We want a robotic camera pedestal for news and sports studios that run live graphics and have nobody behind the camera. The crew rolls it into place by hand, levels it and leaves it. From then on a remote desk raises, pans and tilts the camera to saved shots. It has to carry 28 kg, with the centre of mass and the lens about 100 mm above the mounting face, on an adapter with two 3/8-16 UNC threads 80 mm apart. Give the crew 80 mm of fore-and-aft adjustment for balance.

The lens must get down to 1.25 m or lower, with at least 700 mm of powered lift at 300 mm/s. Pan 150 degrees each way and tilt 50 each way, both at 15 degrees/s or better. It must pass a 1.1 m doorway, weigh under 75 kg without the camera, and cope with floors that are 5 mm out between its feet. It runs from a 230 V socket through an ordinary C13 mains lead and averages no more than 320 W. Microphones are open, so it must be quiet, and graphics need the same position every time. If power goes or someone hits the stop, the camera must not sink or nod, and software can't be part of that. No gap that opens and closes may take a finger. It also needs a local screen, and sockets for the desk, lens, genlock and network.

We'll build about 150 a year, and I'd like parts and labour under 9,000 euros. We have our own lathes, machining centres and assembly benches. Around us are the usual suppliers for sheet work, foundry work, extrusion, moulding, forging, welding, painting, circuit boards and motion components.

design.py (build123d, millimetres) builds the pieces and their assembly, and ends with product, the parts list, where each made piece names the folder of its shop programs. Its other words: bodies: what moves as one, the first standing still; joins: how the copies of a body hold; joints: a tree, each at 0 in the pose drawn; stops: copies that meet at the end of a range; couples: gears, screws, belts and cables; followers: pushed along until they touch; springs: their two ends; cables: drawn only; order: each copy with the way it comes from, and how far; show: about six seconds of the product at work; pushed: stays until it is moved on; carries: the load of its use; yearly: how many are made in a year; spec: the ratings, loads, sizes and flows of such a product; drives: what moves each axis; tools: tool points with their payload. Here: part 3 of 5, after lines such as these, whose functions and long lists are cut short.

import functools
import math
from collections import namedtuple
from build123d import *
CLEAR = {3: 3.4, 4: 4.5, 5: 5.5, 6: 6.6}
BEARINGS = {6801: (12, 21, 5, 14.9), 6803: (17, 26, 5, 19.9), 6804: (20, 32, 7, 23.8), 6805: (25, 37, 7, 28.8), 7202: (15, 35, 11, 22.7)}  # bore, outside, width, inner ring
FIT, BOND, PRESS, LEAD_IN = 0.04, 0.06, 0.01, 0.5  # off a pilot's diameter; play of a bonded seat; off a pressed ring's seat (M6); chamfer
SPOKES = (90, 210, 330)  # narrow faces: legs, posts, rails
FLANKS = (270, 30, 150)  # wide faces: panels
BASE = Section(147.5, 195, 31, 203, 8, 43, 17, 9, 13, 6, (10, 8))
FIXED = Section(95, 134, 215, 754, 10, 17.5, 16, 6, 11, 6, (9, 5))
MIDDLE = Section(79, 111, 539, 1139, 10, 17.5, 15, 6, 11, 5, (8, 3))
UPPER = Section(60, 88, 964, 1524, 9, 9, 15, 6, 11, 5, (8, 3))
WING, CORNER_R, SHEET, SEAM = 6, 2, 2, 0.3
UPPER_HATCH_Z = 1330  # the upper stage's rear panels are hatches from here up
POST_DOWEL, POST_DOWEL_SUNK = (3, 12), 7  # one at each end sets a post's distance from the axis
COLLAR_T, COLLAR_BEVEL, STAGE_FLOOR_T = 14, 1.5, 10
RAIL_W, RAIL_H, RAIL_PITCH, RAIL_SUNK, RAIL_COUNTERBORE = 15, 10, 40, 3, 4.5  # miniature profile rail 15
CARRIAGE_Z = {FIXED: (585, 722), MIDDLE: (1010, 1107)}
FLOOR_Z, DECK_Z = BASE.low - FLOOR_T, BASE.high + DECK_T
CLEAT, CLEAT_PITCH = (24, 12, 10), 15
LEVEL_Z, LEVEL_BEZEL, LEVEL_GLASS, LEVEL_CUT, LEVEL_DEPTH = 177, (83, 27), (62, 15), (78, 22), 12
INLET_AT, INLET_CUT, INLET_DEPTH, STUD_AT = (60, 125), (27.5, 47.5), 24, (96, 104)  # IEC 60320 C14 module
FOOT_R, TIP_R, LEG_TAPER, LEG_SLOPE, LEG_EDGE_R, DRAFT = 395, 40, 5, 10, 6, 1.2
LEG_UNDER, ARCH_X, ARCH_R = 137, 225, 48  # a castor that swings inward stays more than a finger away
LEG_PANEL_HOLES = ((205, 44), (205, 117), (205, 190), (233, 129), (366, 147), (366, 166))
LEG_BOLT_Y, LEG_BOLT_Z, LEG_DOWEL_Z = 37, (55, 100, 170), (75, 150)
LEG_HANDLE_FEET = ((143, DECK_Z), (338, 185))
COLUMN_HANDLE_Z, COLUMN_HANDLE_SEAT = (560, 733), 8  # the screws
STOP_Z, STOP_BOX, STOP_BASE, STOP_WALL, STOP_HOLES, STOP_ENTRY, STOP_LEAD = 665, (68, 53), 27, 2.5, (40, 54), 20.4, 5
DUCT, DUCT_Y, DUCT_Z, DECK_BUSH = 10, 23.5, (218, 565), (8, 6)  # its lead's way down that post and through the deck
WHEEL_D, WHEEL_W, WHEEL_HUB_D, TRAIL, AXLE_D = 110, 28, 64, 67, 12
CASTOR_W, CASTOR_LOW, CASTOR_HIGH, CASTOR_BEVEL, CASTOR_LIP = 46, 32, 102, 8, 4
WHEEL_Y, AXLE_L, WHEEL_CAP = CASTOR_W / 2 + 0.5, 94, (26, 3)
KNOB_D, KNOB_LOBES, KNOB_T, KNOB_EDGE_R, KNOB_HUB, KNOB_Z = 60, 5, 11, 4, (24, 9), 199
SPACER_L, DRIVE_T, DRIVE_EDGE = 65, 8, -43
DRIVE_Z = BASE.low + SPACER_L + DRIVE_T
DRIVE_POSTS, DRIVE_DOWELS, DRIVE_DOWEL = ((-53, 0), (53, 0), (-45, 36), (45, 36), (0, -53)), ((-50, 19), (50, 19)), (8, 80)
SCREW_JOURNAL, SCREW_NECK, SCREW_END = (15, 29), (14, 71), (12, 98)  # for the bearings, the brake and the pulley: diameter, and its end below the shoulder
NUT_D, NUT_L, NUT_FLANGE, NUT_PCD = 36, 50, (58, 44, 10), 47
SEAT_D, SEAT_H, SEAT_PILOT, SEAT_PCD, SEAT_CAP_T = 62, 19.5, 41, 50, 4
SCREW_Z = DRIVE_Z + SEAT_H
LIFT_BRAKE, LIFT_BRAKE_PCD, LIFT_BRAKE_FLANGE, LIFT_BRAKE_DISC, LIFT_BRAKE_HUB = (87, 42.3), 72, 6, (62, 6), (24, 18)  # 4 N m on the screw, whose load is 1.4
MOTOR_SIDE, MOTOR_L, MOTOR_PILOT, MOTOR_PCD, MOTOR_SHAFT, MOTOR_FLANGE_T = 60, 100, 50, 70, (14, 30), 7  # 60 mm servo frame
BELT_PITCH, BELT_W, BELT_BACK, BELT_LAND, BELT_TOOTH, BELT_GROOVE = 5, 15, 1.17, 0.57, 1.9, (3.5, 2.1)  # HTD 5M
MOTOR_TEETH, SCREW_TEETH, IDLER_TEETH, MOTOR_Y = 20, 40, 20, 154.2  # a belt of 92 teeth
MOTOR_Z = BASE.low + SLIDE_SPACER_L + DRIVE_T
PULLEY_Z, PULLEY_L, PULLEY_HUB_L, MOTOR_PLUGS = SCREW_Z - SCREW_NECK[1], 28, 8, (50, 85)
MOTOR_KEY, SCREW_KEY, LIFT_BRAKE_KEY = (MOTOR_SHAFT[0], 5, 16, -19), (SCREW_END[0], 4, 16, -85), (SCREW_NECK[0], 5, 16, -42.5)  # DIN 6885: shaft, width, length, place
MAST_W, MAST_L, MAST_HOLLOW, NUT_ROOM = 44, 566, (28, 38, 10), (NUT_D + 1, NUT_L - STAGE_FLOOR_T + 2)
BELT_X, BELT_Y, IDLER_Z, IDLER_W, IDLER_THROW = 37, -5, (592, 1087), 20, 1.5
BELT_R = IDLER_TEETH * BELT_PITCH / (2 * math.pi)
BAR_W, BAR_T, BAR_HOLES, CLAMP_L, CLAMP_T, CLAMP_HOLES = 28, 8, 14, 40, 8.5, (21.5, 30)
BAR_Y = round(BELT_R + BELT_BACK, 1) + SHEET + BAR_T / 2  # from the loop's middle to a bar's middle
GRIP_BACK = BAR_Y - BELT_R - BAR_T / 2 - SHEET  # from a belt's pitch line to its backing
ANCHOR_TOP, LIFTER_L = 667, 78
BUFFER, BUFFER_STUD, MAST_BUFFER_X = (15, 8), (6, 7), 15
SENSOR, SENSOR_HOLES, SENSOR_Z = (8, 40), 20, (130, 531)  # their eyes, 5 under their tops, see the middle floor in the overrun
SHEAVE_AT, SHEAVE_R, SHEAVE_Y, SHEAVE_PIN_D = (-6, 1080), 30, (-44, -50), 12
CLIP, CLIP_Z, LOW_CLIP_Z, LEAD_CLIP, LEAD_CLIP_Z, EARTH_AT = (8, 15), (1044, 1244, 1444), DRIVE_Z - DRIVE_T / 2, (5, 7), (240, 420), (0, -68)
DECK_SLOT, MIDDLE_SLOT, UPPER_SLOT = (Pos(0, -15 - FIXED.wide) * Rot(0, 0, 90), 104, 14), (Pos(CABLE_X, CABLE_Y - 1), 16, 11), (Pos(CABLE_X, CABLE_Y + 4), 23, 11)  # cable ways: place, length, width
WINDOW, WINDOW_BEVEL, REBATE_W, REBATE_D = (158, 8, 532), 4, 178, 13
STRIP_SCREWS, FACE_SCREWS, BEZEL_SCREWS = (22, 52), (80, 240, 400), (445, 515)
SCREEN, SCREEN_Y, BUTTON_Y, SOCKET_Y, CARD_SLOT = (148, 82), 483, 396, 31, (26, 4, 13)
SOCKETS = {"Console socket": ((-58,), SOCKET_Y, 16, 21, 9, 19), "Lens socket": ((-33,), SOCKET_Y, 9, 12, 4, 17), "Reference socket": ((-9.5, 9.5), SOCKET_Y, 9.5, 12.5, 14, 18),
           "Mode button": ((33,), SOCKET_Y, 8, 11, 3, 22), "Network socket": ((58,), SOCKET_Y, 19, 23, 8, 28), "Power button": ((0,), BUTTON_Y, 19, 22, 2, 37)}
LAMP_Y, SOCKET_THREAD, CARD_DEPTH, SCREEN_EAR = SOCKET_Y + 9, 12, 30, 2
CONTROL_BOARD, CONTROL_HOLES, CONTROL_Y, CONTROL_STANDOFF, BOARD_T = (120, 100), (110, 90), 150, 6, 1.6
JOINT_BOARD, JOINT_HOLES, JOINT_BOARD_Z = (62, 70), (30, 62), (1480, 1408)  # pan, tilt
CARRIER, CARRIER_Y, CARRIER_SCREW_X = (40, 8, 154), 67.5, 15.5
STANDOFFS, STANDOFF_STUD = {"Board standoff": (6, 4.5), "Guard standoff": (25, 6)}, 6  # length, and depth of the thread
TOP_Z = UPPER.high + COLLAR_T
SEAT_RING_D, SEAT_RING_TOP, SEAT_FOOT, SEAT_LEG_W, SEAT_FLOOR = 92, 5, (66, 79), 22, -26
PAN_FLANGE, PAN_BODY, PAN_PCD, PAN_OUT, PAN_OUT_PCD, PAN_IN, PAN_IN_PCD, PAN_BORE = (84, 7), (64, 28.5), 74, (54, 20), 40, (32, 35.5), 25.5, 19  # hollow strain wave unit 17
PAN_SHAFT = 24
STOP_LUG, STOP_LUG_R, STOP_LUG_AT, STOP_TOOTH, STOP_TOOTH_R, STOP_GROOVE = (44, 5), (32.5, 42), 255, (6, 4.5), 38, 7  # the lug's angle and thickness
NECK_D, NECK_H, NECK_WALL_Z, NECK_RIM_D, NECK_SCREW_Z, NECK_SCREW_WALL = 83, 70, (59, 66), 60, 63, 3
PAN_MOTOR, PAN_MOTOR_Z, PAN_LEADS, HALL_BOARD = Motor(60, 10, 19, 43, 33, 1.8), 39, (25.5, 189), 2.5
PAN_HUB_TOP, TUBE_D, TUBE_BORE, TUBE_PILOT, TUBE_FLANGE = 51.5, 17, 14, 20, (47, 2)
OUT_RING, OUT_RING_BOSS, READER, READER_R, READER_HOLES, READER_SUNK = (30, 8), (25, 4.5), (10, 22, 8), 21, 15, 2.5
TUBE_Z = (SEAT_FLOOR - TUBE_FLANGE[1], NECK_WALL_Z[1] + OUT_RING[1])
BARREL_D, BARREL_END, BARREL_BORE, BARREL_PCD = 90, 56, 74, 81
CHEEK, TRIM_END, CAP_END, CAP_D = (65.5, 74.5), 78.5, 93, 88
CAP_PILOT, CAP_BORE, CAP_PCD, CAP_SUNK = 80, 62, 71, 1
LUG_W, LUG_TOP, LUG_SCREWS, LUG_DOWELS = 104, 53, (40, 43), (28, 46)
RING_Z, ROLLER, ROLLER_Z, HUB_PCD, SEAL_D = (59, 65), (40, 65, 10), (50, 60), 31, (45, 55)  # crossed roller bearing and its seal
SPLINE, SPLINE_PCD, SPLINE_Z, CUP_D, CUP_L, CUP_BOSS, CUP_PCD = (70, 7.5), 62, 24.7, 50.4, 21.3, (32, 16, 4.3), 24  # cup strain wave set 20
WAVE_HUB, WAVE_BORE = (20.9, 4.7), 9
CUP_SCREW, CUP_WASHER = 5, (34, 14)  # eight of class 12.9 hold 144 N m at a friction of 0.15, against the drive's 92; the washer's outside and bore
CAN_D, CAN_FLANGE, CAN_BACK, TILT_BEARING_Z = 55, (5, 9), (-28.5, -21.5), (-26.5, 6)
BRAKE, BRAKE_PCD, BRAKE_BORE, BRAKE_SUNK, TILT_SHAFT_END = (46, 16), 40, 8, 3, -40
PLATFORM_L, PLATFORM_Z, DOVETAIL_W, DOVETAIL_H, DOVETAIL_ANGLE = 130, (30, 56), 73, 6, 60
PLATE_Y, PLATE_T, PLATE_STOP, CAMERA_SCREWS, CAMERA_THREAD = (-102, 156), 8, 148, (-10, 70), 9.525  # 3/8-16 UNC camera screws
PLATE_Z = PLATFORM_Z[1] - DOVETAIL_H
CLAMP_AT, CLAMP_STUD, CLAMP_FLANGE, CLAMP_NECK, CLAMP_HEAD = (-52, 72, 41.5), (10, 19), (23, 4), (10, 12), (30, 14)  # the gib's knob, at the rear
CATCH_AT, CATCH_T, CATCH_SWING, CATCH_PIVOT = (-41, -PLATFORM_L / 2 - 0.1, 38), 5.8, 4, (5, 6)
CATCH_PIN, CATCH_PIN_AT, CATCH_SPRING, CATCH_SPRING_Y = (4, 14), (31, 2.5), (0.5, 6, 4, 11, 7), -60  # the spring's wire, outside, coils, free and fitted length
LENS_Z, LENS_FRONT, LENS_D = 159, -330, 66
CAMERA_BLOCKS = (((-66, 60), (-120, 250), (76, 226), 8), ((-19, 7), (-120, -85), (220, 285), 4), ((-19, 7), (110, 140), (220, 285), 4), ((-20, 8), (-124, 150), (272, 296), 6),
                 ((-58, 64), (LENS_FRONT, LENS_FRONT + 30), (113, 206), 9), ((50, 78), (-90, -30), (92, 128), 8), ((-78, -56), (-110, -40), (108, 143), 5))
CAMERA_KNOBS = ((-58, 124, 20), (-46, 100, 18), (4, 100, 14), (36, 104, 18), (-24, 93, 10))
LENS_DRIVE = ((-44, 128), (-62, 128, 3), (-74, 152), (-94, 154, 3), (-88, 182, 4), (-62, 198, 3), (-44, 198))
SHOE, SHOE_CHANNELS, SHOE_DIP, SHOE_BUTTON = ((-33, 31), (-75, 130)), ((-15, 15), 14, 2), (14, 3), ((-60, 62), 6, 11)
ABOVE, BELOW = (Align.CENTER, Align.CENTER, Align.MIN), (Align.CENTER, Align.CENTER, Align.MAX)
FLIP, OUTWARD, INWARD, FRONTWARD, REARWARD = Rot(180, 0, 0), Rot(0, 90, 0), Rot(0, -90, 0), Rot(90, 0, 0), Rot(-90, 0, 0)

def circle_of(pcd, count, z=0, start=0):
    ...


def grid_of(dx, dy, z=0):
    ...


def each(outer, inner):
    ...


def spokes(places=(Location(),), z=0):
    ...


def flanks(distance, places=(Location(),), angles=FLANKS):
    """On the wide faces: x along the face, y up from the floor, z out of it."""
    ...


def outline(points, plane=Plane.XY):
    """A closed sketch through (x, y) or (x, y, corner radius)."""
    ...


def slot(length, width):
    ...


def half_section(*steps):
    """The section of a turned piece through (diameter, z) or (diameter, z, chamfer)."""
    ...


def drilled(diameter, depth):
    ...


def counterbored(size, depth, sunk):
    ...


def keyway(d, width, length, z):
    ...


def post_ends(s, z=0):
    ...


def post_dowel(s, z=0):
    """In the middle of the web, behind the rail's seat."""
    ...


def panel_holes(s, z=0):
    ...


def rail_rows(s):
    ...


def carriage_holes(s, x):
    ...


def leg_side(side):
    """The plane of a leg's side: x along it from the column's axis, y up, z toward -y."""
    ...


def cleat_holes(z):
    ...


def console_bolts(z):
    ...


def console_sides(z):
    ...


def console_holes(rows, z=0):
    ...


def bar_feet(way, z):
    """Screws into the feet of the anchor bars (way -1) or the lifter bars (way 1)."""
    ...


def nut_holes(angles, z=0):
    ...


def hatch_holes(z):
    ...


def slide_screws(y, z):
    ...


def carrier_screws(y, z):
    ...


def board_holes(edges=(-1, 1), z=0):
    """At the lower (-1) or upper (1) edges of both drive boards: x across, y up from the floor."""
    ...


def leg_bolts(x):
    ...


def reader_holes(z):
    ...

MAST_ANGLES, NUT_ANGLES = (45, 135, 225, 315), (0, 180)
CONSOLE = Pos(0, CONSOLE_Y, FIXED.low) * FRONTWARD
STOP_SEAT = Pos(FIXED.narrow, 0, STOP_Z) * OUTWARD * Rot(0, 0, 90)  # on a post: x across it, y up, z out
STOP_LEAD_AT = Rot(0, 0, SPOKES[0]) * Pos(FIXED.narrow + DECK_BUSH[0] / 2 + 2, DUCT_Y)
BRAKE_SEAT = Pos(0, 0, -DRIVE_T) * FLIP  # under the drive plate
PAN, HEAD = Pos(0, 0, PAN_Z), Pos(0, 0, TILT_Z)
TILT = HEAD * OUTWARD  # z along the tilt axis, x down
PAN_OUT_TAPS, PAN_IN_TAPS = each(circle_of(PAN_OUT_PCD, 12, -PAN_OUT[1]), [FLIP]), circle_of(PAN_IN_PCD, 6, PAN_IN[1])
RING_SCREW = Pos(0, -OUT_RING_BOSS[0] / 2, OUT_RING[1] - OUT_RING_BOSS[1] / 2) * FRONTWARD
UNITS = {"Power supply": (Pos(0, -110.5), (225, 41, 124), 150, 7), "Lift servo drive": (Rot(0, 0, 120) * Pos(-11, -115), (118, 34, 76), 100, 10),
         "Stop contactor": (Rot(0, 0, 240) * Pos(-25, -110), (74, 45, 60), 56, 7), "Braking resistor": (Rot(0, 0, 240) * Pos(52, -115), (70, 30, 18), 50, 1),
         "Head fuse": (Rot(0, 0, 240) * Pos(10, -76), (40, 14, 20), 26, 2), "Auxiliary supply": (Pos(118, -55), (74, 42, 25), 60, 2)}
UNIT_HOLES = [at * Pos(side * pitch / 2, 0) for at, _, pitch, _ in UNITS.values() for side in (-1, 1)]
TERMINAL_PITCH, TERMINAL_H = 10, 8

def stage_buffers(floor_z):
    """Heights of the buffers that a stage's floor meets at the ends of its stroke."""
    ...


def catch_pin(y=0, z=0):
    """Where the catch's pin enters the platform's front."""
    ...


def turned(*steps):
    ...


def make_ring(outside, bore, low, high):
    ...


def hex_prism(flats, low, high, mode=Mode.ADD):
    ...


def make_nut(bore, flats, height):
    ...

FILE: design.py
def make_lift_brake_rotor():
    (disc, thick), (hub, length), (bore, width, _, _), low = LIFT_BRAKE_DISC, LIFT_BRAKE_HUB, LIFT_BRAKE_KEY, LIFT_BRAKE_FLANGE + 0.1
    with BuildPart() as rotor:
        add(turned((bore, low), (disc, low), (disc, low + thick - 0.2), (hub, low + thick - 0.2), (hub, low + length), (bore, low + length)))
        with Locations((0, 0, low)):
            Box(bore / 2 + 0.46 * width, width, length, align=(Align.MIN, Align.CENTER, Align.MIN), mode=Mode.SUBTRACT)
    return rotor.part


def make_lift_motor():
    with BuildPart() as motor:
        Box(MOTOR_SIDE, MOTOR_SIDE, MOTOR_L, align=ABOVE)
        chamfer(motor.edges().filter_by(Axis.Z), 1.5)
        chamfer(motor.edges().group_by(Axis.Z)[-1], 1)
        Cylinder(MOTOR_PILOT / 2, 3, align=BELOW)
        with Locations(*each(circle_of(MOTOR_PCD, 4, MOTOR_L, 45), [Pos(5, 0)])):
            Box(20, 20, MOTOR_L - MOTOR_FLANGE_T, align=BELOW, mode=Mode.SUBTRACT)
        with Locations(*circle_of(MOTOR_PCD, 4, MOTOR_FLANGE_T, 45)):
            drilled(CLEAR[5], MOTOR_FLANGE_T)
        with Locations(*[(MOTOR_SIDE / 2, 0, z) for z in MOTOR_PLUGS]):
            Box(8, 18, 14)
        with Locations(Pos(0, 0, -3) * FLIP):
            drilled(MOTOR_SHAFT[0] + 0.1, 40)
    return motor.part


def make_lift_motor_shaft():
    d, length = MOTOR_SHAFT
    with BuildPart() as shaft:
        add(turned((0, -length), (d, -length, LEAD_IN), (d, 36.9), (0, 36.9)))
        keyway(*MOTOR_KEY)
    return shaft.part


def pulley_teeth(teeth, low, high, phase):
    """HTD 5M."""
    radius = teeth * BELT_PITCH / (2 * math.pi) - BELT_LAND
    with BuildSketch(Plane.XY.offset(low)) as gear:
        Circle(radius)
        with PolarLocations(radius, teeth, phase * 360 / teeth):
            SlotOverall(4.4, 3.2, mode=Mode.SUBTRACT)
    extrude(gear.sketch, high - low)


def make_pulley(teeth, flange, hub, key):
    """The hub's end lies on z = 0 and the teeth below it; a set screw bears on the shaft beside the key."""
    bore, width = key[:2]
    with BuildPart() as pulley:
        Cylinder(hub / 2, PULLEY_HUB_L, align=BELOW)
        with Locations((0, 0, -PULLEY_HUB_L), (0, 0, 1.5 - PULLEY_L)):
            Cylinder(flange / 2, 1.5, align=BELOW)
        pulley_teeth(teeth, 1.5 - PULLEY_L, -PULLEY_HUB_L - 1.5, 0)
        drilled(bore, PULLEY_L)
        Box(bore / 2 + 0.46 * width, width, PULLEY_L, align=(Align.MIN, Align.CENTER, Align.MAX), mode=Mode.SUBTRACT)
        with Locations(Pos(0, 0, -PULLEY_HUB_L / 2) * FRONTWARD):
            drilled(4, hub)
    return pulley.part


def make_idler():
    """It has one flange: a belt is hung behind the upper idler's, and pushed sideways onto the lower idler, whose flange is on the other side."""
    with BuildPart() as idler:
        Cylinder(17, 1.5, align=ABOVE)
        pulley_teeth(IDLER_TEETH, 1.5, IDLER_W, 0.5)
        Hole(6)
    return idler.part


def belt_point(first, second, centres, s, h=0):
    """The point s along a loop, clockwise from the top of its first pulley, and h outside the pitch line."""
    r1, r2 = [n * BELT_PITCH / (2 * math.pi) for n in (first, second)]
    a = math.asin((r1 - r2) / centres)
    run, wrap = centres * math.cos(a), r2 * (math.pi - 2 * a)
    if s < run:
        return (r1 + h) * math.sin(a) + s * math.cos(a), (r1 + h) * math.cos(a) - s * math.sin(a)
    if s < run + wrap:
        t = math.pi / 2 - a - (s - run) / r2
        return centres + (r2 + h) * math.cos(t), (r2 + h) * math.sin(t)
    s -= run + wrap
    if s < run:
        return centres + (r2 + h) * math.sin(a) - s * math.cos(a), -(r2 + h) * math.cos(a) - s * math.sin(a)
    t = a - math.pi / 2 - (s - run) / r1
    return (r1 + h) * math.cos(t), (r1 + h) * math.sin(t)


def make_belt(first, second, centres, teeth):
    """Its first pulley lies at the origin, its second on +x."""
    flank = (-1.6, 0), (-0.8, BELT_TOOTH), (0.8, BELT_TOOTH), (1.6, 0)
    with BuildPart() as belt:
        with BuildSketch():
            with BuildLine():
                r1, r2 = [n * BELT_PITCH / (2 * math.pi) + BELT_BACK for n in (first, second)]
                sin = (r1 - r2) / centres
                (x1, y1), (x2, y2) = [(x + r * sin, r * math.sqrt(1 - sin * sin)) for x, r in ((0, r1), (centres, r2))]
                Line((x1, y1), (x2, y2))
                ThreePointArc((x2, y2), (centres + r2, 0), (x2, -y2))
                Line((x2, -y2), (x1, -y1))
                ThreePointArc((x1, -y1), (-r1, 0), (x1, y1))
            make_face()
            Polygon(*[belt_point(first, second, centres, (k + 0.5) * BELT_PITCH + u, -BELT_LAND - h) for k in range(teeth) for u, h in flank][::-1], align=None, mode=Mode.SUBTRACT)
        extrude(amount=BELT_W / 2, both=True)
    return belt.part


def make_buffer():
    """A steel pin in a urethane sleeve; it is struck from the side."""
    (d, height), (thread, length) = BUFFER, BUFFER_STUD
    with BuildPart() as pin:
        add(turned((0, -length), (thread, -length, LEAD_IN), (thread, 0), (d, 0), (d, height, 1), (0, height)))
        hex_prism(5, height - 4, height, Mode.SUBTRACT)
    return pin.part


def make_limit_switch():
    side, length = SENSOR
    with BuildPart() as switch:
        Box(length, side, side, align=ABOVE)
        with Locations(*[(k * SENSOR_HOLES / 2, 0, side) for k in (-1, 1)]):
            counterbored(3, side, 3)
    return switch.part


def make_clip(depth, width):
    """Its foot lies on x = 0, and its latched strap grips what runs along z."""
    with BuildPart() as clip:
        Box(depth, width, 10, align=(Align.MAX, Align.CENTER, Align.CENTER))
        with Locations((-depth / 2, 0)):
            Box(depth - 2, width - 3, 10, mode=Mode.SUBTRACT)
    return clip.part


def make_duct():
    with BuildPart() as duct:
        with BuildSketch():
            RectangleRounded(DUCT, DUCT, 1)
            Rectangle(DUCT - 2, DUCT - 2, mode=Mode.SUBTRACT)
        extrude(amount=DUCT_Z[1] - DUCT_Z[0])
    return duct.part


def make_edge_strip(way, height, open_end=0):
    """It lines a cable way, but for so much of its rear end."""
    _, length, width = way
    with BuildPart() as strip:
        with BuildSketch():
            add(slot(length, width))
            add(slot(length - 2, width - 2), mode=Mode.SUBTRACT)
            if open_end:
                with Locations((0, length / 2)):
                    Rectangle(width, 2 * open_end, mode=Mode.SUBTRACT)
        extrude(amount=height)
    return strip.part


# ================================================================ bought: electrics
def terminals(name):
    """Where the ways of a unit's terminal strip open upward."""
    _, (_, _, height), _, ways = UNITS[name]
    return [Pos((k - (ways - 1) / 2) * TERMINAL_PITCH, 0, height + TERMINAL_H) for k in range(ways)]


def make_unit(name):
    """A ribbed case with two threads in its foot and a terminal strip on top."""
    _, (length, depth, height), pitch, ways = UNITS[name]
    with BuildPart() as unit:
        Box(length, depth, height, align=ABOVE)
        with Locations((0, -depth / 2, height / 2)), GridLocations(8, 0, length // 8 - 1, 1):
            Box(4, 6, height - 10, mode=Mode.SUBTRACT)
        with Locations((0, 0, height)):
            Box(ways * TERMINAL_PITCH + 2, 12, TERMINAL_H, align=ABOVE)
        with Locations(*terminals(name)):
            drilled(7, 3)
        with Locations(*[Pos(side * pitch / 2, 0) * FLIP for side in (-1, 1)]):
            drilled(4, 6)
    return unit.part


def snap_in_case(bezel, cut, proud, depth):
    """Its bezel lies on a panel, and two barbs spring out behind it."""
    side = cut[0] / 2
    with BuildPart() as case:
        with BuildSketch():
            RectangleRounded(*bezel, 2)
        extrude(amount=proud)
        with BuildSketch():
            RectangleRounded(cut[0] - 0.4, cut[1] - 0.4, 2)
        extrude(amount=-depth)
        for k in (-1, 1):
            extrude(outline([(k * (side - 0.5), -SHEET - 0.1), (k * (side + 0.6), -SHEET - 0.1), (k * (side - 0.5), -SHEET - 7)], Plane.XZ), 4, both=True)
    return case.part


def make_mains_inlet():
    with BuildPart() as inlet:
        add(snap_in_case((31, 51.5), INLET_CUT, 3, INLET_DEPTH))
        extrude(outline([(-12.3, -21.8), (12.3, -21.8), (12.3, -10.2), (7.3, -5.2), (-7.3, -5.2), (-12.3, -10.2)], Plane.XY.offset(3)), 16.5, dir=(0, 0, -1), mode=Mode.SUBTRACT)
        with Locations((-7, -15.5, -6), (7, -15.5, -6), (0, -11.5, -6)):
            Box(2, 4, 15)
        with Locations((0, 0.3, 3)):  # fuse drawer
            Box(24, 8, 1)
        with Locations(Pos(0, 14, 2) * Rot(0, -9, 0)):  # rocker
            Box(17.6, 12.6, 6)
    return inlet.part


def make_bush(outside, bore, length):
    """A sleeve that lines a cable's hole, with a collar at z = 0."""
    with BuildPart() as bush:
        revolve(half_section((bore, -length), (outside, -length, 0.3), (outside, 0), (outside + 3, 0), (outside + 3, 1, 0.3), (bore, 1)), Axis.Z)
    return bush.part


def make_level_display():
    with BuildPart() as display:
        add(snap_in_case(LEVEL_BEZEL, LEVEL_CUT, 2, LEVEL_DEPTH))
        with Locations((0, 0, 2)):
            Box(*LEVEL_GLASS, 0.8, align=BELOW, mode=Mode.SUBTRACT)
    return display.part


def make_level_glass():
    with BuildPart() as glass:
        with Locations((0, 0, 2)):
            Box(*LEVEL_GLASS, 0.8, align=BELOW)
    return glass.part


def stop_shell(low, high, floor):
    """One half of the stop station's box; its closed end lies at floor."""
    side = STOP_BOX[0]
    with BuildPart() as shell:
        with BuildSketch(Plane.XY.offset(low)):
            RectangleRounded(side, side, 5)
        extrude(amount=high - low)
        with BuildSketch(Plane.XY.offset(low + (STOP_WALL if floor == low else 0))):
            RectangleRounded(side - 2 * STOP_WALL, side - 2 * STOP_WALL, 3.5)
        extrude(amount=high - low - STOP_WALL, mode=Mode.SUBTRACT)
    return shell.part


def make_stop_box():
    with BuildPart() as box:
        add(stop_shell(0, STOP_BASE, 0))
        with Locations(*grid_of(*STOP_HOLES, STOP_WALL)):
            drilled(CLEAR[4], STOP_WALL)
        with Locations(Pos(0, -STOP_BOX[0] / 2, STOP_BASE / 2) * FRONTWARD):
            drilled(STOP_ENTRY, STOP_WALL)
    return box.part


def make_stop_lid():
    side, top = STOP_BOX
    with BuildPart() as lid:
        add(stop_shell(STOP_BASE, top, top))
        fillet(lid.edges().group_by(Axis.Z)[-1], 2)
        with Locations((0, 0, top)):
            drilled(22, STOP_WALL)
        with Locations(*grid_of(side - 13, side - 13, top)):  # its captive screws
            drilled(6, 1.5)
    return lid.part


def make_stop_button():
    """The lid's face lies on z = 0, and the two contact blocks under it."""
    with BuildPart() as button:
        add(turned((0, -9), (29, -9), (29, -STOP_WALL), (22, -STOP_WALL), (22, 0), (29.5, 0), (29.5, 11, 1), (18, 11), (18, 20), (0, 20)))
        with Locations((0, 0, 20)):
            Cylinder(20, 19, align=ABOVE)
        fillet(button.edges().group_by(Axis.Z)[-1], 9.5)
        with Locations((0, 0, -9)):
            Box(20, 38, 36, align=BELOW)
    return button.part


def make_touch_screen():
    """Its glass lies in the bezel, and its ears under the bezel's screws."""
    with BuildPart() as screen:
        Box(SCREEN[0] + 12, SCREEN[1] + 12, 8, align=BELOW)
        with Locations(*[Pos(0, y - SCREEN_Y) for y in BEZEL_SCREWS]):
            Box(REBATE_W - 2, 10, SCREEN_EAR, align=BELOW)
        with Locations(*each([Pos(0, -SCREEN_Y)], console_holes(BEZEL_SCREWS))):
            drilled(CLEAR[3], SCREEN_EAR)
        with BuildSketch():
            RectangleRounded(SCREEN[0] - 0.4, SCREEN[1] - 0.4, 2)
        extrude(amount=SHEET - 0.3)
    return screen.part


def make_socket(name):
    """A threaded barrel with a flange; a socket is hollow round its insert, a button has a ring round its key."""
    _, _, thread, head, height, depth = SOCKETS[name]
    nose, deep = thread - 0.5, 0.5 if "button" in name else height
    return turned((0, -depth), (thread - 1.5, -depth), (thread - 1.5, -SOCKET_THREAD), (thread, -SOCKET_THREAD, LEAD_IN), (thread, 0), (head, 0), (head, 1.8, LEAD_IN), (nose, 1.8), (nose, height + 0.5), (nose - 2, height + 0.5),
                  (nose - 2, height - deep), (nose / 2, height - deep), (nose / 2, height), (0, height))


def make_socket_nut(name):
    thread = SOCKETS[name][2]
    return make_nut(thread, thread + 3, 2.5)


def make_card_socket():
    width, height, _ = CARD_SLOT
    with BuildPart() as socket:
        Box(width - 0.2, height - 0.2, CARD_DEPTH, align=BELOW)
        with Locations((0, 0, -SHEET)):
            Box(width + 4, height + 6, 1.5, align=BELOW)
        Box(24.2, 2.3, CARD_DEPTH - 1, align=BELOW, mode=Mode.SUBTRACT)
    return socket.part


def make_lamp():
    with BuildPart() as lamp:
        add(turned((0, 0), (3.8, 0), (3.8, 1), (3, 1), (3, 3.66), (2.2, 4.7), (0.3, 5.16), (0, 5.16)))
        with GridLocations(2.5, 0, 2, 1):
            Box(0.5, 0.5, 4, align=BELOW)
    return lamp.part


def make_output_ring():
    """Its nose lies on z = 0, and a set screw in its boss holds it."""
    (d, length), (boss, high) = OUT_RING, OUT_RING_BOSS
    with BuildPart() as ring:
        add(turned((TUBE_D, 0), (19.5, 0), (19.5, 0.5), (d, 0.5), (d, length - high), (boss, length - high), (boss, length), (TUBE_D, length)))
        with Locations(RING_SCREW):
            drilled(3, boss / 2)
    return ring.part


def make_reader():
    """The foot of an encoder's reader lies on z = 0."""
    depth, length, height = READER
    with BuildPart() as reader:
        with Locations((0, READER_R)):
            Box(length, depth, height, align=ABOVE)
        with Locations(*reader_holes(height)):
            counterbored(3, height, READER_SUNK)
    return reader.part


# ================================================================ bought: motors, reducers and brake of the head
def make_stator(m):
    """Its leads, and the board of its Hall sensors, are at its upper end."""
    with BuildPart() as stack:
        add(make_ring(m.outside, m.gap, 0, m.stack))
        with PolarLocations(m.gap / 2, 18):
            Box(2.4, 1.2, m.stack, align=ABOVE, mode=Mode.SUBTRACT)
        for low, high in (((m.stack - m.length) / 2, 0), (m.stack, (m.stack + m.length) / 2 + HALL_BOARD)):  # end windings
            add(make_ring(m.outside - 2 * m.rim, m.gap + 3, low, high))
    return stack.part


def make_rotor(m):
    """Its magnets stand out at each end of the stack, for the Hall sensors."""
    with BuildPart() as rotor:
        add(make_ring(m.gap - 1.2, m.bore, -2, m.stack + 2))
        with PolarLocations(m.gap / 2 - 0.6, 20):  # gaps between the magnets
            Box(4, 0.8, 2 * (m.stack + 2), mode=Mode.SUBTRACT)
    return rotor.part


def make_pan_reducer_housing():
    """Its flange's seat lies on z = 0, its output looks down and its input up."""
    (flange, thick), (body, top), (out, low) = PAN_FLANGE, PAN_BODY, PAN_OUT
    with BuildPart() as housing:
        add(turned((PAN_SHAFT + 0.2, -2), (out + 0.2, -2), (out + 0.2, 1 - low), (body, 1 - low, 0.8), (body, -thick), (flange, -thick), (flange, 0), (body, 0), (body, top, 0.8), (PAN_SHAFT + 0.2, top)))
        with Locations(*circle_of(PAN_PCD, 12)):
            drilled(3.5, thick)
    return housing.part


def make_pan_reducer_output():
    with BuildPart() as output:
        add(make_ring(PAN_OUT[0], PAN_SHAFT + 0.2, -PAN_OUT[1], -2.1))
        with Locations(*PAN_OUT_TAPS):
            drilled(3, 4.5)
    return output.part


def make_pan_reducer_input():
    (d, top), low, neck = PAN_IN, -PAN_OUT[1] - 1, PAN_BODY[1] + 0.2
    with BuildPart() as shaft:
        add(turned((PAN_BORE, low), (PAN_SHAFT, low, LEAD_IN), (PAN_SHAFT, neck), (d, neck), (d, top), (PAN_BORE, top)))
        with Locations(*PAN_IN_TAPS):
            drilled(3, 4.5)
    return shaft.part


def make_circular_spline():
    with BuildPart() as spline:
        add(turned((CUP_D + 0.4, -SPLINE[1]), (SPLINE[0], -SPLINE[1], 0.7), (SPLINE[0], 0, 0.7), (CUP_D + 0.4, 0)))
        with Locations(*circle_of(SPLINE_PCD, 12, 0, 15)):
            drilled(3.5, SPLINE[1])
    return spline.part


def make_flexspline():
    boss, bore, thick = CUP_BOSS
    with BuildPart() as cup:
        add(turned((bore, CUP_L), (boss, CUP_L), (boss, CUP_L - 0.3), (CUP_D, CUP_L - 0.3, 2), (CUP_D, -SPLINE[1]), (CUP_D - 1.8, -SPLINE[1]), (CUP_D - 1.8, CUP_L - 0.9, 1.6),
                   (boss, CUP_L - 0.9), (boss, CUP_L - thick), (bore, CUP_L - thick)))
        with Locations(*circle_of(CUP_PCD, 8, CUP_L)):
            drilled(CLEAR[CUP_SCREW], thick)
    return cup.part


def make_wave_generator():
    (hub, proud), low = WAVE_HUB, 0.3 - SPLINE[1]
    with BuildPart() as generator:
        add(turned((WAVE_BORE, -SPLINE[1] - proud), (hub, -SPLINE[1] - proud), (hub, low), (39, low), (39, low + 2), (44, low + 2), (44, low), (CUP_D - 2, low), (CUP_D - 2, 0, 0.3), (WAVE_BORE, 0)))
        Box(WAVE_BORE / 2 + 1.4, 3, SPLINE[1] + proud, align=(Align.MIN, Align.CENTER, Align.MAX), mode=Mode.SUBTRACT)
    return generator.part


def make_roller_inner():
    bore, outside, width = ROLLER
    return turned((bore, 0, 0.3), ((bore + outside) / 2 - 0.1, 0), ((bore + outside) / 2 - 0.1, width), (bore, width, 0.3))


def make_roller_outer():
    bore, outside, width = ROLLER
    return turned(((bore + outside) / 2 + 0.1, 0), (outside, 0, 0.3), (outside, width, 0.3), ((bore + outside) / 2 + 0.1, width))


def make_seal():
    lip, outside = SEAL_D
    return turned((outside, 0, 0.3), (outside, 4), (lip + 1, 4), (lip + 1, 2.6), (lip, 1.4), (lip + 1, 0.5), (lip + 3, 0.5), (lip + 3, 3), (outside - 2.5, 3), (outside - 2.5, 0))


def make_brake():
    """Its flange lies on z = 0; the disc turns between flange and armature."""
    d, length = BRAKE
    with BuildPart() as brake:
        add(turned((13, 0), (d, 0), (d, length, LEAD_IN), (13, length), (13, 5.1), (34, 5.1), (34, 1.9), (13, 1.9)))
        with Locations(*circle_of(BRAKE_PCD, 3, length, 180)):
            drilled(5.8, BRAKE_SUNK)
            drilled(3.2, length)
    return brake.part


def make_brake_disc():
    with BuildPart() as disc:
        add(turned((BRAKE_BORE, 2), (33, 2), (33, 5), (12.5, 5), (12.5, 10), (BRAKE_BORE, 10)))
        Box(BRAKE_BORE / 2 + 1, 2, 10, align=(Align.MIN, Align.CENTER, Align.MIN), mode=Mode.SUBTRACT)
    return disc.part


# ================================================================ the camera that it carries; z from the tilt axis
def camera_block(xs, ys, zs, radius):
    with BuildPart() as block:
        with BuildSketch(Plane.XZ.offset(-ys[1])):
            with Locations((sum(xs) / 2, sum(zs) / 2)):
                RectangleRounded(xs[1] - xs[0], zs[1] - zs[0], radius)
        extrude(amount=ys[1] - ys[0])
        chamfer(block.edges().group_by(Axis.Y)[0], radius / 3)
    return block.part


def make_camera():
    with BuildPart() as camera:
        for block in CAMERA_BLOCKS:
            add(camera_block(*block))
        with Locations(Pos(0, LENS_FRONT, LENS_Z) * FRONTWARD):
            add(turned((0, -30), (84, -30), (84, -70), (78, -72), (78, -100), (88, -102), (88, -150), (80, -152), (80, -215), (0, -215)))
            add(turned((0, 1), (90, 1), (84, -6), (70, -6), (LENS_D, -14), (0, -14)), mode=Mode.SUBTRACT)
        for x, z, d in CAMERA_KNOBS:
            with Locations(Pos(x, CAMERA_BLOCKS[0][1][0], z) * FRONTWARD):
                Cylinder(d / 2, 16)
    return camera.part


def make_camera_shoe():
    low, high, (xs, width, depth) = PLATE_Z + PLATE_T, CAMERA_BLOCKS[0][2][0], SHOE_CHANNELS
    middle, length = sum(SHOE[1]) / 2, SHOE[1][1] - SHOE[1][0]
    with BuildPart() as shoe:
        add(camera_block(*SHOE, (low, high), 3))
        with Locations(*[(x, middle, low) for x in xs]):
            Box(width, length, depth, align=ABOVE, mode=Mode.SUBTRACT)
        with Locations((0, middle, high)):
            Box(SHOE_DIP[0], length, SHOE_DIP[1], align=BELOW, mode=Mode.SUBTRACT)
        with Locations(*[Pos(0, y, low) * FLIP for y in CAMERA_SCREWS]):
            drilled(CAMERA_THREAD, 9)
        with Locations(Pos(SHOE[0][1], *SHOE_BUTTON[0]) * OUTWARD):
            drilled(SHOE_BUTTON[1] - 2, SHOE_BUTTON[1])
    return shoe.part


def make_shoe_button():
    _, d, length = SHOE_BUTTON
    return turned((0, -d), (d - 2, -d), (d - 2, length - d), (d, length - d), (d, length, 1), (0, length))


def make_lens_glass():
    with BuildPart() as glass:
        with BuildSketch(Plane.XZ):
            with BuildLine():
                Polyline((0, 6), (0, 0), (LENS_D / 2, 0))
                RadiusArc((LENS_D / 2, 0), (0, 6), -(LENS_D ** 2 / 4 + 36) / 12)
            make_face()
        revolve(axis=Axis.Z)
    return glass.part


def make_lens_drive():
    with BuildPart() as drive:
        extrude(outline(LENS_DRIVE, Plane.XZ.offset(230)), 55, dir=(0, 1, 0))
    return drive.part


# ================================================================ where the copies lie
def up(z):
    return Pos(0, 0, z)


def turned_over(places):
    return each(places, [FLIP])


def key_place(d, width, length, z):
    return Pos(d / 2 - 0.6 * width, 0, z)


def tooth_phase(teeth, centre, s):
    """The turn that puts a pulley's groove under the drive belt's tooth number s."""
    x, y = belt_point(*DRIVE_BELT[:3], (s + 0.5) * BELT_PITCH)
    return Rot(0, 0, (math.degrees(math.atan2(y, x - centre)) + 90) % (360 / teeth))


def rails(s):
    return spokes([Pos(s.narrow - RAIL_SUNK, 0, s.low)])


def carriages(s, outer):
    return spokes([Pos(s.narrow - RAIL_SUNK, 0, z) for z in CARRIAGE_Z[outer]])

def rail_screws(s):
    return spokes([Pos(s.narrow - RAIL_SUNK + RAIL_H - RAIL_COUNTERBORE, 0, z) * OUTWARD for z in rail_rows(s)])


def belt_grips(way, top):
    """On the belts' front runs (way -1) or rear runs (way 1): z out of the loop, from the belt's pitch line."""
    return [Pos(side * BELT_X, BELT_Y + way * BELT_R, top - CLAMP_L / 2) * Rot(-90 * way, 0, 0) for side in (-1, 1)]


def socket_places(name, z=0):
    return [CONSOLE * Pos(x, SOCKETS[name][1], REBATE_D + z) for x in SOCKETS[name][0]]


def post_dowels(s):
    """Pressed into both ends of each post."""
    return spokes([post_dowel(s, s.low + POST_DOWEL_SUNK - POST_DOWEL[1]), post_dowel(s, s.high - POST_DOWEL_SUNK)])


def upper_panel_screws(hatch):
    rows = [at for at in panel_holes(UPPER) if (at.position.Y > UPPER_HATCH_Z) == hatch]
    return ([] if hatch else flanks(UPPER.wide, panel_holes(UPPER), FLANKS[:1])) + flanks(UPPER.wide, rows, FLANKS[1:])


DRIVE_BELT, STAGE_BELT = (SCREW_TEETH, MOTOR_TEETH, MOTOR_Y, 92), (IDLER_TEETH, IDLER_TEETH, IDLER_Z[1] - IDLER_Z[0], 218)
SCREW, MOTOR = up(SCREW_Z) * tooth_phase(SCREW_TEETH, 0, 80), Pos(0, MOTOR_Y, MOTOR_Z)
MOTOR_TURNED = MOTOR * tooth_phase(MOTOR_TEETH, MOTOR_Y, 35)
SCREW_PULLEY, MOTOR_PULLEY = SCREW * up(PULLEY_Z - SCREW_Z), MOTOR_TURNED * up(PULLEY_Z - MOTOR_Z)
FEET = spokes([Pos(FOOT_R, 0)])
WHEELS = each(FEET, [Pos(TRAIL, 0, WHEEL_D / 2) * way for way in (FRONTWARD, REARWARD)])
CASTOR_BEARINGS = each(FEET, [up(CASTOR_LOW + CASTOR_LIP), up(CASTOR_HIGH - BEARINGS[6805][2])])
SCREW_BEARINGS, SCREW_BRAKE = [up(SCREW_Z - k * BEARINGS[7202][2]) for k in (2, 1)], up(DRIVE_Z) * BRAKE_SEAT
IDLER_SEATS = [Pos(side * MAST_W / 2, BELT_Y, z) * Rot(0, 90 * side, 0) for side in (-1, 1) for z in IDLER_Z]
IDLER_FOOT = BELT_X - (IDLER_W + MAST_W) / 2
IDLER_AXES = each(IDLER_SEATS, [up(IDLER_FOOT + 0.1)])
ANCHOR_GRIPS, LIFTER_GRIPS = belt_grips(-1, ANCHOR_TOP), belt_grips(1, UPPER.low + LIFTER_L)
SWITCHES = [Pos(-BELT_X - BAR_W / 2, BELT_Y - BAR_Y, z) * INWARD for z in SENSOR_Z]
SHEAVE = Pos(SHEAVE_AT[0], -MAST_W / 2, SHEAVE_AT[1]) * FRONTWARD
FRONT_FACE, VENT_FACE, MAINS_FACE = flanks(BASE.wide)
INLET, LEVEL = MAINS_FACE * Pos(*INLET_AT), FRONT_FACE * Pos(0, LEVEL_Z)
STOP = Rot(0, 0, SPOKES[0]) * STOP_SEAT
STOP_GLAND = STOP * Pos(0, -STOP_BOX[0] / 2, STOP_BASE / 2) * FRONTWARD
STUD = MAINS_FACE * Pos(*STUD_AT, -SHEET) * FLIP
PLATES = CONSOLE * up(REBATE_D - SHEET)
CONTROLLER = PLATES * Pos(0, CONTROL_Y, -CONTROL_STANDOFF) * Rot(0, 180, 0)
BAY = Pos(0, CARRIER_Y - CARRIER[1] / 2) * FRONTWARD  # the carrier's face: x across, y up from the floor
BOARD_SEAT, BOARD_FACE = STANDOFFS["Board standoff"][0], STANDOFFS["Board standoff"][0] + BOARD_T
GUARD_SEAT = BOARD_FACE + STANDOFFS["Guard standoff"][0]
PAN_BOARD, TILT_BOARD = [BAY * Pos(0, z, BOARD_SEAT) for z in JOINT_BOARD_Z]
FLANGE_SCREWS = turned_over(each([PAN], circle_of(PAN_PCD, 12, -PAN_FLANGE[1], STOP_LUG_AT - 15)))  # the first two hold the stop lug
SIDES = DRIVE_SIDE, IDLE_SIDE = TILT, TILT * FLIP
PAN_RING, TILT_RING = PAN * up(NECK_WALL_Z[1]), IDLE_SIDE * up(CHEEK[1] - CAP_SUNK)
PAN_READER, TILT_READER, TUBE_BEARING = PAN_RING, TILT_RING * Rot(0, 0, -90), PAN_RING * up(-BEARINGS[6803][2])
TILT_BEARINGS = [TILT * up(z) for z in TILT_BEARING_Z]
IDLE_BEARING, ROLLER_BEARING = IDLE_SIDE * up(CHEEK[1] - CAP_SUNK - BEARINGS[6804][2]), TILT * up(ROLLER_Z[0])
TILT_BRAKE, KNOB, CATCH = TILT * up(CAN_BACK[0]) * FLIP, HEAD * Pos(*CLAMP_AT) * REARWARD, HEAD * Pos(*CATCH_AT) * FRONTWARD
SPRING_SEAT = HEAD * catch_pin(CATCH_SPRING_Y + PLATFORM_L / 2, -CATCH_PIN[0] / 2 - CATCH_SPRING[4])
CAP, BUTTON, GRUB = "ISO4762", "ISO7380", "ISO4026"

# Cap screws are of class 12.9. Medium thread locker holds the screws that stay shut, and seals those in the gear case; the earth's go in dry.
SCREWS = {  # standard, thread, length, places
    "Floor screw": (BUTTON, 6, 20, spokes(turned_over(post_ends(BASE, FLOOR_Z)))),
    "Belt cover screw": (BUTTON, 4, 8, turned_over(hatch_holes(FLOOR_Z - SHEET))),
    "Cleat screw": (CAP, 4, 16, cleat_holes(BASE.low + CLEAT[2]) + turned_over(cleat_holes(BASE.high - CLEAT[2]))),
    "Deck screw": (CAP, 6, 20, spokes(post_ends(BASE, DECK_Z - 6.5))),
    "Leg screw": (CAP, 6, 20, spokes(each(leg_bolts(BASE.narrow - BASE.web), [INWARD]))),
    "Leg panel screw": (BUTTON, 3, 6, [at for side in (-1, 1) for at in spokes([leg_side(side) * Pos(*p) * Rot(90 + 90 * side, 0, 0) for p in LEG_PANEL_HOLES])]),
    "Base panel screw": (BUTTON, 3, 8, flanks(BASE.wide, [*panel_holes(BASE), Pos(0, BASE.low + CLEAT[2] / 2), Pos(0, BASE.high - CLEAT[2] / 2)])),
    "Handle root screw": (CAP, 6, 16, spokes([Pos(LEG_HANDLE_FEET[0][0], 0, BASE.high + 4) * FLIP])),
    "Handle tip screw": (CAP, 6, 40, spokes([Pos(LEG_HANDLE_FEET[1][0], 0, LEG_UNDER + 16) * FLIP])),
    "Column handle screw": (CAP, 5, 16, spokes([Pos(FIXED.narrow + COLUMN_HANDLE_SEAT, 0, z) * OUTWARD for z in COLUMN_HANDLE_Z])[2:]),
    "Stop box screw": (CAP, 4, 10, each([STOP], grid_of(*STOP_HOLES, STOP_WALL))),
    "Wheel screw": (BUTTON, 6, 12, each(WHEELS, [up(AXLE_L / 2 + WHEEL_CAP[1])])),
    "Knob screw": (GRUB, 4, 6, each(FEET, [Pos(KNOB_HUB[0] / 2, 0, KNOB_Z + KNOB_HUB[1] / 2) * OUTWARD])),
    "Fixed post screw": (CAP, 6, 20, spokes(turned_over(post_ends(FIXED, BASE.high + 4)))),
    "Fixed collar screw": (CAP, 6, 20, spokes(post_ends(FIXED, FIXED.high + COLLAR_T - 6.5))),
    "Fixed panel screw": (BUTTON, 3, 6, flanks(FIXED.wide, panel_holes(FIXED))),
    "Fixed carriage screw": (CAP, 3, 10, spokes(carriage_holes(FIXED, FIXED.narrow - 3.5))),
    "Drive plate screw": (CAP, 6, 80, [Pos(x, y, DRIVE_Z) for x, y in DRIVE_POSTS]),
    "Bearing seat screw": (CAP, 5, 30, circle_of(SEAT_PCD, 4, SCREW_Z + SEAT_CAP_T)),
    "Lift brake screw": (CAP, 4, 50, each([SCREW_BRAKE], circle_of(LIFT_BRAKE_PCD, 3, LIFT_BRAKE[1], 90))),
    "Slide screw": (CAP, 5, 35, slide_screws(MOTOR_Y, MOTOR_Z + 1)),
    "Motor screw": (CAP, 5, 16, each([MOTOR], circle_of(MOTOR_PCD, 4, MOTOR_FLANGE_T, 45))),
    "Screw pulley screw": (GRUB, 4, 12, [SCREW_PULLEY * Pos(0, SCREW_END[0] / 2 + 12, -PULLEY_HUB_L / 2) * REARWARD]),
    "Motor pulley screw": (GRUB, 4, 5, [MOTOR_PULLEY * Pos(0, MOTOR_SHAFT[0] / 2 + 5, -PULLEY_HUB_L / 2) * REARWARD]),
    "Anchor bar screw": (CAP, 4, 16, turned_over(bar_feet(-1, DRIVE_Z - DRIVE_T + 4.2))),
    "Anchor clamp screw": (CAP, 3, 20, each(ANCHOR_GRIPS, grid_of(*CLAMP_HOLES, GRIP_BACK + SHEET + BAR_T))),
    "Switch screw": (CAP, 3, 10, each(SWITCHES, [Pos(k * SENSOR_HOLES / 2, 0, SENSOR[0] - 3) for k in (-1, 1)])),
    "Unit screw": (BUTTON, 4, 12, turned_over(each([up(FLOOR_Z)], UNIT_HOLES))),
    "Earth screw": (CAP, 4, 8, [Pos(*EARTH_AT, BASE.low + 0.8)]),
    "Earth stud": (BUTTON, 4, 8, [STUD * up(-SHEET) * FLIP]),
    "Console screw": (BUTTON, 5, 25, turned_over(console_bolts(BASE.high)) + console_bolts(FIXED.high + COLLAR_T)),
    "Console side screw": (BUTTON, 4, 20, turned_over(console_sides(BASE.high)) + console_sides(FIXED.high + COLLAR_T)),
    "Console panel screw": (BUTTON, 3, 6, turned_over(each([PLATES], console_holes(STRIP_SCREWS + FACE_SCREWS)))),
    "Screen screw": (BUTTON, 3, 8, turned_over(each([PLATES], console_holes(BEZEL_SCREWS, -SCREEN_EAR)))),
    "Controller screw": (CAP, 3, 6, each([CONTROLLER], grid_of(*CONTROL_HOLES, BOARD_T))),
    "Nut screw": (BUTTON, 6, 30, turned_over(nut_holes(MAST_ANGLES, MIDDLE.low - STAGE_FLOOR_T - NUT_FLANGE[2]))),
    "Middle floor screw": (CAP, 5, 20, spokes(turned_over(post_ends(MIDDLE, MIDDLE.low - STAGE_FLOOR_T)))),
    "Middle collar screw": (CAP, 5, 20, spokes(post_ends(MIDDLE, MIDDLE.high + COLLAR_T - 5.5))),
    "Middle rail screw": (CAP, 3, 10, rail_screws(MIDDLE)),
    "Middle carriage screw": (CAP, 3, 10, spokes(carriage_holes(MIDDLE, MIDDLE.narrow - 3.5))),
    "Middle panel screw": (BUTTON, 3, 6, flanks(MIDDLE.wide, panel_holes(MIDDLE))),
    "Idler screw": (CAP, 6, 35, each(IDLER_SEATS, [Pos(0, IDLER_THROW, IDLER_FOOT + IDLER_W + 1.8)])),
    "Sheave screw": (CAP, 6, 16, [SHEAVE * up((MAST_HOLLOW[1] - MAST_W) / 2) * FLIP]),
    "Upper floor screw": (CAP, 5, 20, spokes(turned_over(post_ends(UPPER, UPPER.low - STAGE_FLOOR_T)))),
    "Top plate screw": (CAP, 5, 20, spokes(post_ends(UPPER, TOP_Z - 5.5))),
    "Upper rail screw": (CAP, 3, 10, rail_screws(UPPER)),
    "Upper panel screw": (BUTTON, 3, 6, upper_panel_screws(False)),
    "Hatch screw": (BUTTON, 3, 6, upper_panel_screws(True)),
    "Lifter bar screw": (CAP, 4, 20, turned_over(bar_feet(1, UPPER.low - STAGE_FLOOR_T))),
    "Lifter clamp screw": (CAP, 3, 20, each(LIFTER_GRIPS, grid_of(*CLAMP_HOLES, GRIP_BACK + SHEET + BAR_T))),
    "Head seat screw": (CAP, 6, 16, spokes([Pos(sum(SEAT_FOOT) / 2, 0, UPPER.high + 6.5) * FLIP])),
    "Carrier screw": (CAP, 4, 16, carrier_screws(CARRIER_Y, TOP_Z - 4.5)),
    "Board screw": (CAP, 3, 5, each([BAY], board_holes([-1], BOARD_FACE))),
    "Guard screw": (BUTTON, 3, 6, each([BAY], board_holes([1], GUARD_SEAT + SHEET))),
    "Pan output screw": (CAP, 3, 12, turned_over(each([PAN], circle_of(PAN_OUT_PCD, 12, TUBE_Z[0])))),
    "Pan flange screw": (CAP, 3, 12, FLANGE_SCREWS[2:]),
    "Stop lug screw": (CAP, 3, 14, each(FLANGE_SCREWS[:2], [up(STOP_LUG[1] - 3)])),
    "Pan hub screw": (CAP, 3, 20, each([PAN], circle_of(PAN_IN_PCD, 6, PAN_HUB_TOP))),
    "Ring screw": (GRUB, 3, 4, each([PAN_RING, TILT_RING], [RING_SCREW])),
    "Pan reader screw": (CAP, 3, 10, each([PAN_READER], reader_holes(READER[2] - READER_SUNK))),
    "Neck screw": (BUTTON, 4, 10, each(each([PAN], circle_of(NECK_D + 2 * NECK_SCREW_WALL, 6, NECK_SCREW_Z)), [OUTWARD])),
    "Bearing ring screw": (CAP, 3, 12, each([TILT], circle_of(BARREL_PCD, 12, RING_Z[1] - 3.2, 15))),
    "Spline screw": (CAP, 3, 25, turned_over(each([TILT], circle_of(SPLINE_PCD, 12, CAN_FLANGE[0], 15)))),
    "Brake screw": (CAP, 3, 20, each([TILT_BRAKE], circle_of(BRAKE_PCD, 3, BRAKE[1] - BRAKE_SUNK, 180))),
    "Idle flange screw": (CAP, 3, 12, each([IDLE_SIDE], circle_of(BARREL_PCD, 6, RING_Z[1] - 3.2, 30))),
    "Wave generator screw": (CAP, 3, 6, [TILT * up(SPLINE_Z + 1)]),
    "Cup screw": (CAP, CUP_SCREW, 16, turned_over(each([TILT], circle_of(CUP_PCD, 8, SPLINE_Z + CUP_L - CUP_BOSS[2] - SHEET)))),
    "Hub screw": (CAP, 4, 25, each([TILT], circle_of(HUB_PCD, 8, CHEEK[1] - CAP_SUNK, 22.5))),
    "Platform screw": (CAP, 5, 16, each(SIDES, [Pos(-LUG_SCREWS[1], k * LUG_SCREWS[0], CHEEK[1] - 5) for k in (-1, 1)])),
    "Tilt reader screw": (CAP, 3, 10, each([TILT_READER], reader_holes(READER[2] - READER_SUNK))),
    "Cap screw": (CAP, 3, 20, each(SIDES, circle_of(CAP_PCD, 4, CAP_END - 6, 45))),
    "Plate stop screw": (CAP, 5, 8, [HEAD * Pos(0, PLATE_STOP, PLATE_Z) * FLIP]),
}
PLACES = {
    "Floor": [up(FLOOR_Z)], "Belt cover": [up(FLOOR_Z - SHEET)], "Base post": spokes(z=BASE.low), "Deck": [up(BASE.high)],
    "Deck edge strip": [up(BASE.high) * DECK_SLOT[0]], "Middle edge strip": [up(MIDDLE.low - STAGE_FLOOR_T) * MIDDLE_SLOT[0]], "Upper edge strip": [up(UPPER.low - STAGE_FLOOR_T) * UPPER_SLOT[0]],
    "Cleat": [Rot(0, 0, a + 90) * Pos(0, SHEET + CLEAT[1] / 2 - BASE.wide, z) for z in (BASE.low, BASE.high - CLEAT[2]) for a in FLANKS],
    "Front panel": [FRONT_FACE * up(-SHEET)], "Vent panel": [VENT_FACE * up(-SHEET)], "Mains panel": [MAINS_FACE * up(-SHEET)],
    "Leg": spokes(), "Leg dowel": spokes([Pos(BASE.narrow - BASE.web, 0, z) * OUTWARD for z in LEG_DOWEL_Z]),
    "Leg panel": spokes([leg_side(-1) * up(-SHEET)]) + spokes([leg_side(1)]), "Leg handle": spokes([FRONTWARD]), "Column handle": spokes([FRONTWARD])[1:],
    "Castor stem": FEET, "Castor body": FEET, "Castor inner ring": CASTOR_BEARINGS, "Castor outer ring": CASTOR_BEARINGS,
    "Circlip": each(FEET, [up(CASTOR_LOW + CASTOR_LIP - 1.2)]),
    "Axle": WHEELS[::2], "Wheel centre": WHEELS, "Wheel tread": WHEELS, "Wheel cap": each(WHEELS, [up(AXLE_L / 2)]),
    "Levelling foot": FEET, "Foot knob": each(FEET, [up(KNOB_Z)]),
    "Rear post": spokes(z=FIXED.low)[:1], "Fixed post": spokes(z=FIXED.low)[1:], "Fixed collar": [up(FIXED.high)], "Fixed panel": flanks(FIXED.wide - SHEET), "Fixed carriage": carriages(MIDDLE, FIXED),
    "Base dowel": post_dowels(BASE), "Fixed dowel": post_dowels(FIXED), "Middle dowel": post_dowels(MIDDLE), "Upper dowel": post_dowels(UPPER),
    "Drive dowel": [Pos(x, y, DRIVE_Z - DRIVE_DOWEL[1]) for x, y in DRIVE_DOWELS],
    "Drive spacer": [Pos(x, y, BASE.low) for x, y in DRIVE_POSTS], "Drive plate": [up(DRIVE_Z - DRIVE_T)], "Bearing seat": [up(DRIVE_Z)], "Bearing cap": [up(SCREW_Z)],
    "Screw inner ring": SCREW_BEARINGS, "Screw outer ring": SCREW_BEARINGS, "Ball screw": [SCREW], "Lock nut": SCREW_BEARINGS[:1],
    "Screw key": [SCREW * key_place(*SCREW_KEY)], "Screw pulley": [SCREW_PULLEY],
    "Lift brake": [SCREW_BRAKE], "Lift brake rotor": [SCREW * up(-SEAT_H) * BRAKE_SEAT], "Lift brake key": [SCREW * key_place(*LIFT_BRAKE_KEY)],
    "Lift motor": [MOTOR], "Lift motor shaft": [MOTOR_TURNED], "Motor key": [MOTOR_TURNED * key_place(*MOTOR_KEY)], "Motor pulley": [MOTOR_PULLEY],
    "Motor slide": [MOTOR * up(-DRIVE_T)], "Slide spacer": slide_screws(MOTOR_Y, BASE.low), "Slide washer": slide_screws(MOTOR_Y, MOTOR_Z),
    "Drive belt": [up(PULLEY_Z - (PULLEY_L + PULLEY_HUB_L) / 2) * Rot(0, 0, 90)],
    "Anchor bar": [Pos(side * BELT_X, BELT_Y - BAR_Y, DRIVE_Z) for side in (-1, 1)], "Limit switch": SWITCHES,
    "Lead clip": [Pos(-BELT_X - BAR_W / 2, BELT_Y - BAR_Y, z) for z in LEAD_CLIP_Z],
    "Belt backing": each(ANCHOR_GRIPS + LIFTER_GRIPS, [up(GRIP_BACK)]), "Belt clamp": each(ANCHOR_GRIPS + LIFTER_GRIPS, [up(-BELT_LAND)]),
    "Anchor buffer": [Pos(side * BELT_X, BELT_Y - BAR_Y - BAR_T / 2, z) * FRONTWARD for z in stage_buffers(MIDDLE.low) for side in (-1, 1)],
    **{name: [up(BASE.low) * unit[0]] for name, unit in UNITS.items()}, "Earth tag": [Pos(*EARTH_AT, BASE.low), STUD], "Earth nut": [STUD * up(0.8)],
    "Mains inlet": [INLET], "Level display": [LEVEL], "Level glass": [LEVEL],
    "Stop box": [STOP], "Stop lid": [STOP], "Stop button": [STOP * up(STOP_BOX[1])], "Stop grommet": [STOP_GLAND],
    "Duct": [Rot(0, 0, SPOKES[0]) * Pos(FIXED.narrow + DUCT / 2, DUCT_Y, DUCT_Z[0])], "Deck bush": [STOP_LEAD_AT * up(DECK_Z)],
    "Console frame": [CONSOLE], "Console side": console_sides(FIXED.low), "Connector plate": [PLATES], "Console panel": [PLATES], "Screen bezel": [PLATES], "Touch screen": [PLATES * Pos(0, SCREEN_Y)],
    **{name: socket_places(name) for name in SOCKETS}, **{name + " nut": turned_over(socket_places(name, -SHEET)) for name in SOCKETS},
    "Card socket": [PLATES * Pos(0, CARD_SLOT[2], SHEET)], "Lamp": [PLATES * Pos(0, LAMP_Y, -1)],
    "Controller standoff": each([CONTROLLER], grid_of(*CONTROL_HOLES, -CONTROL_STANDOFF)), "Controller board": [CONTROLLER],
    "Ball nut": [up(MIDDLE.low - STAGE_FLOOR_T)], "Middle floor": [up(MIDDLE.low - STAGE_FLOOR_T)], "Middle post": spokes(z=MIDDLE.low), "Middle rail": rails(MIDDLE),
    "Middle collar": [up(MIDDLE.high)], "Middle panel": flanks(MIDDLE.wide - SHEET), "Middle carriage": carriages(UPPER, MIDDLE), "Mast": [up(MIDDLE.low)],
    "Idler pin": IDLER_SEATS, "Idler": [at * up(IDLER_W) * FLIP if k % 2 else at for k, at in enumerate(IDLER_AXES)], "Idler washer": each(IDLER_SEATS, [Pos(0, IDLER_THROW, IDLER_FOOT + IDLER_W + 0.2)]),
    "Stage belt": [Pos(side * BELT_X, BELT_Y, IDLER_Z[0]) * INWARD for side in (-1, 1)], "Sheave pin": [SHEAVE], "Cable sheave": [SHEAVE],
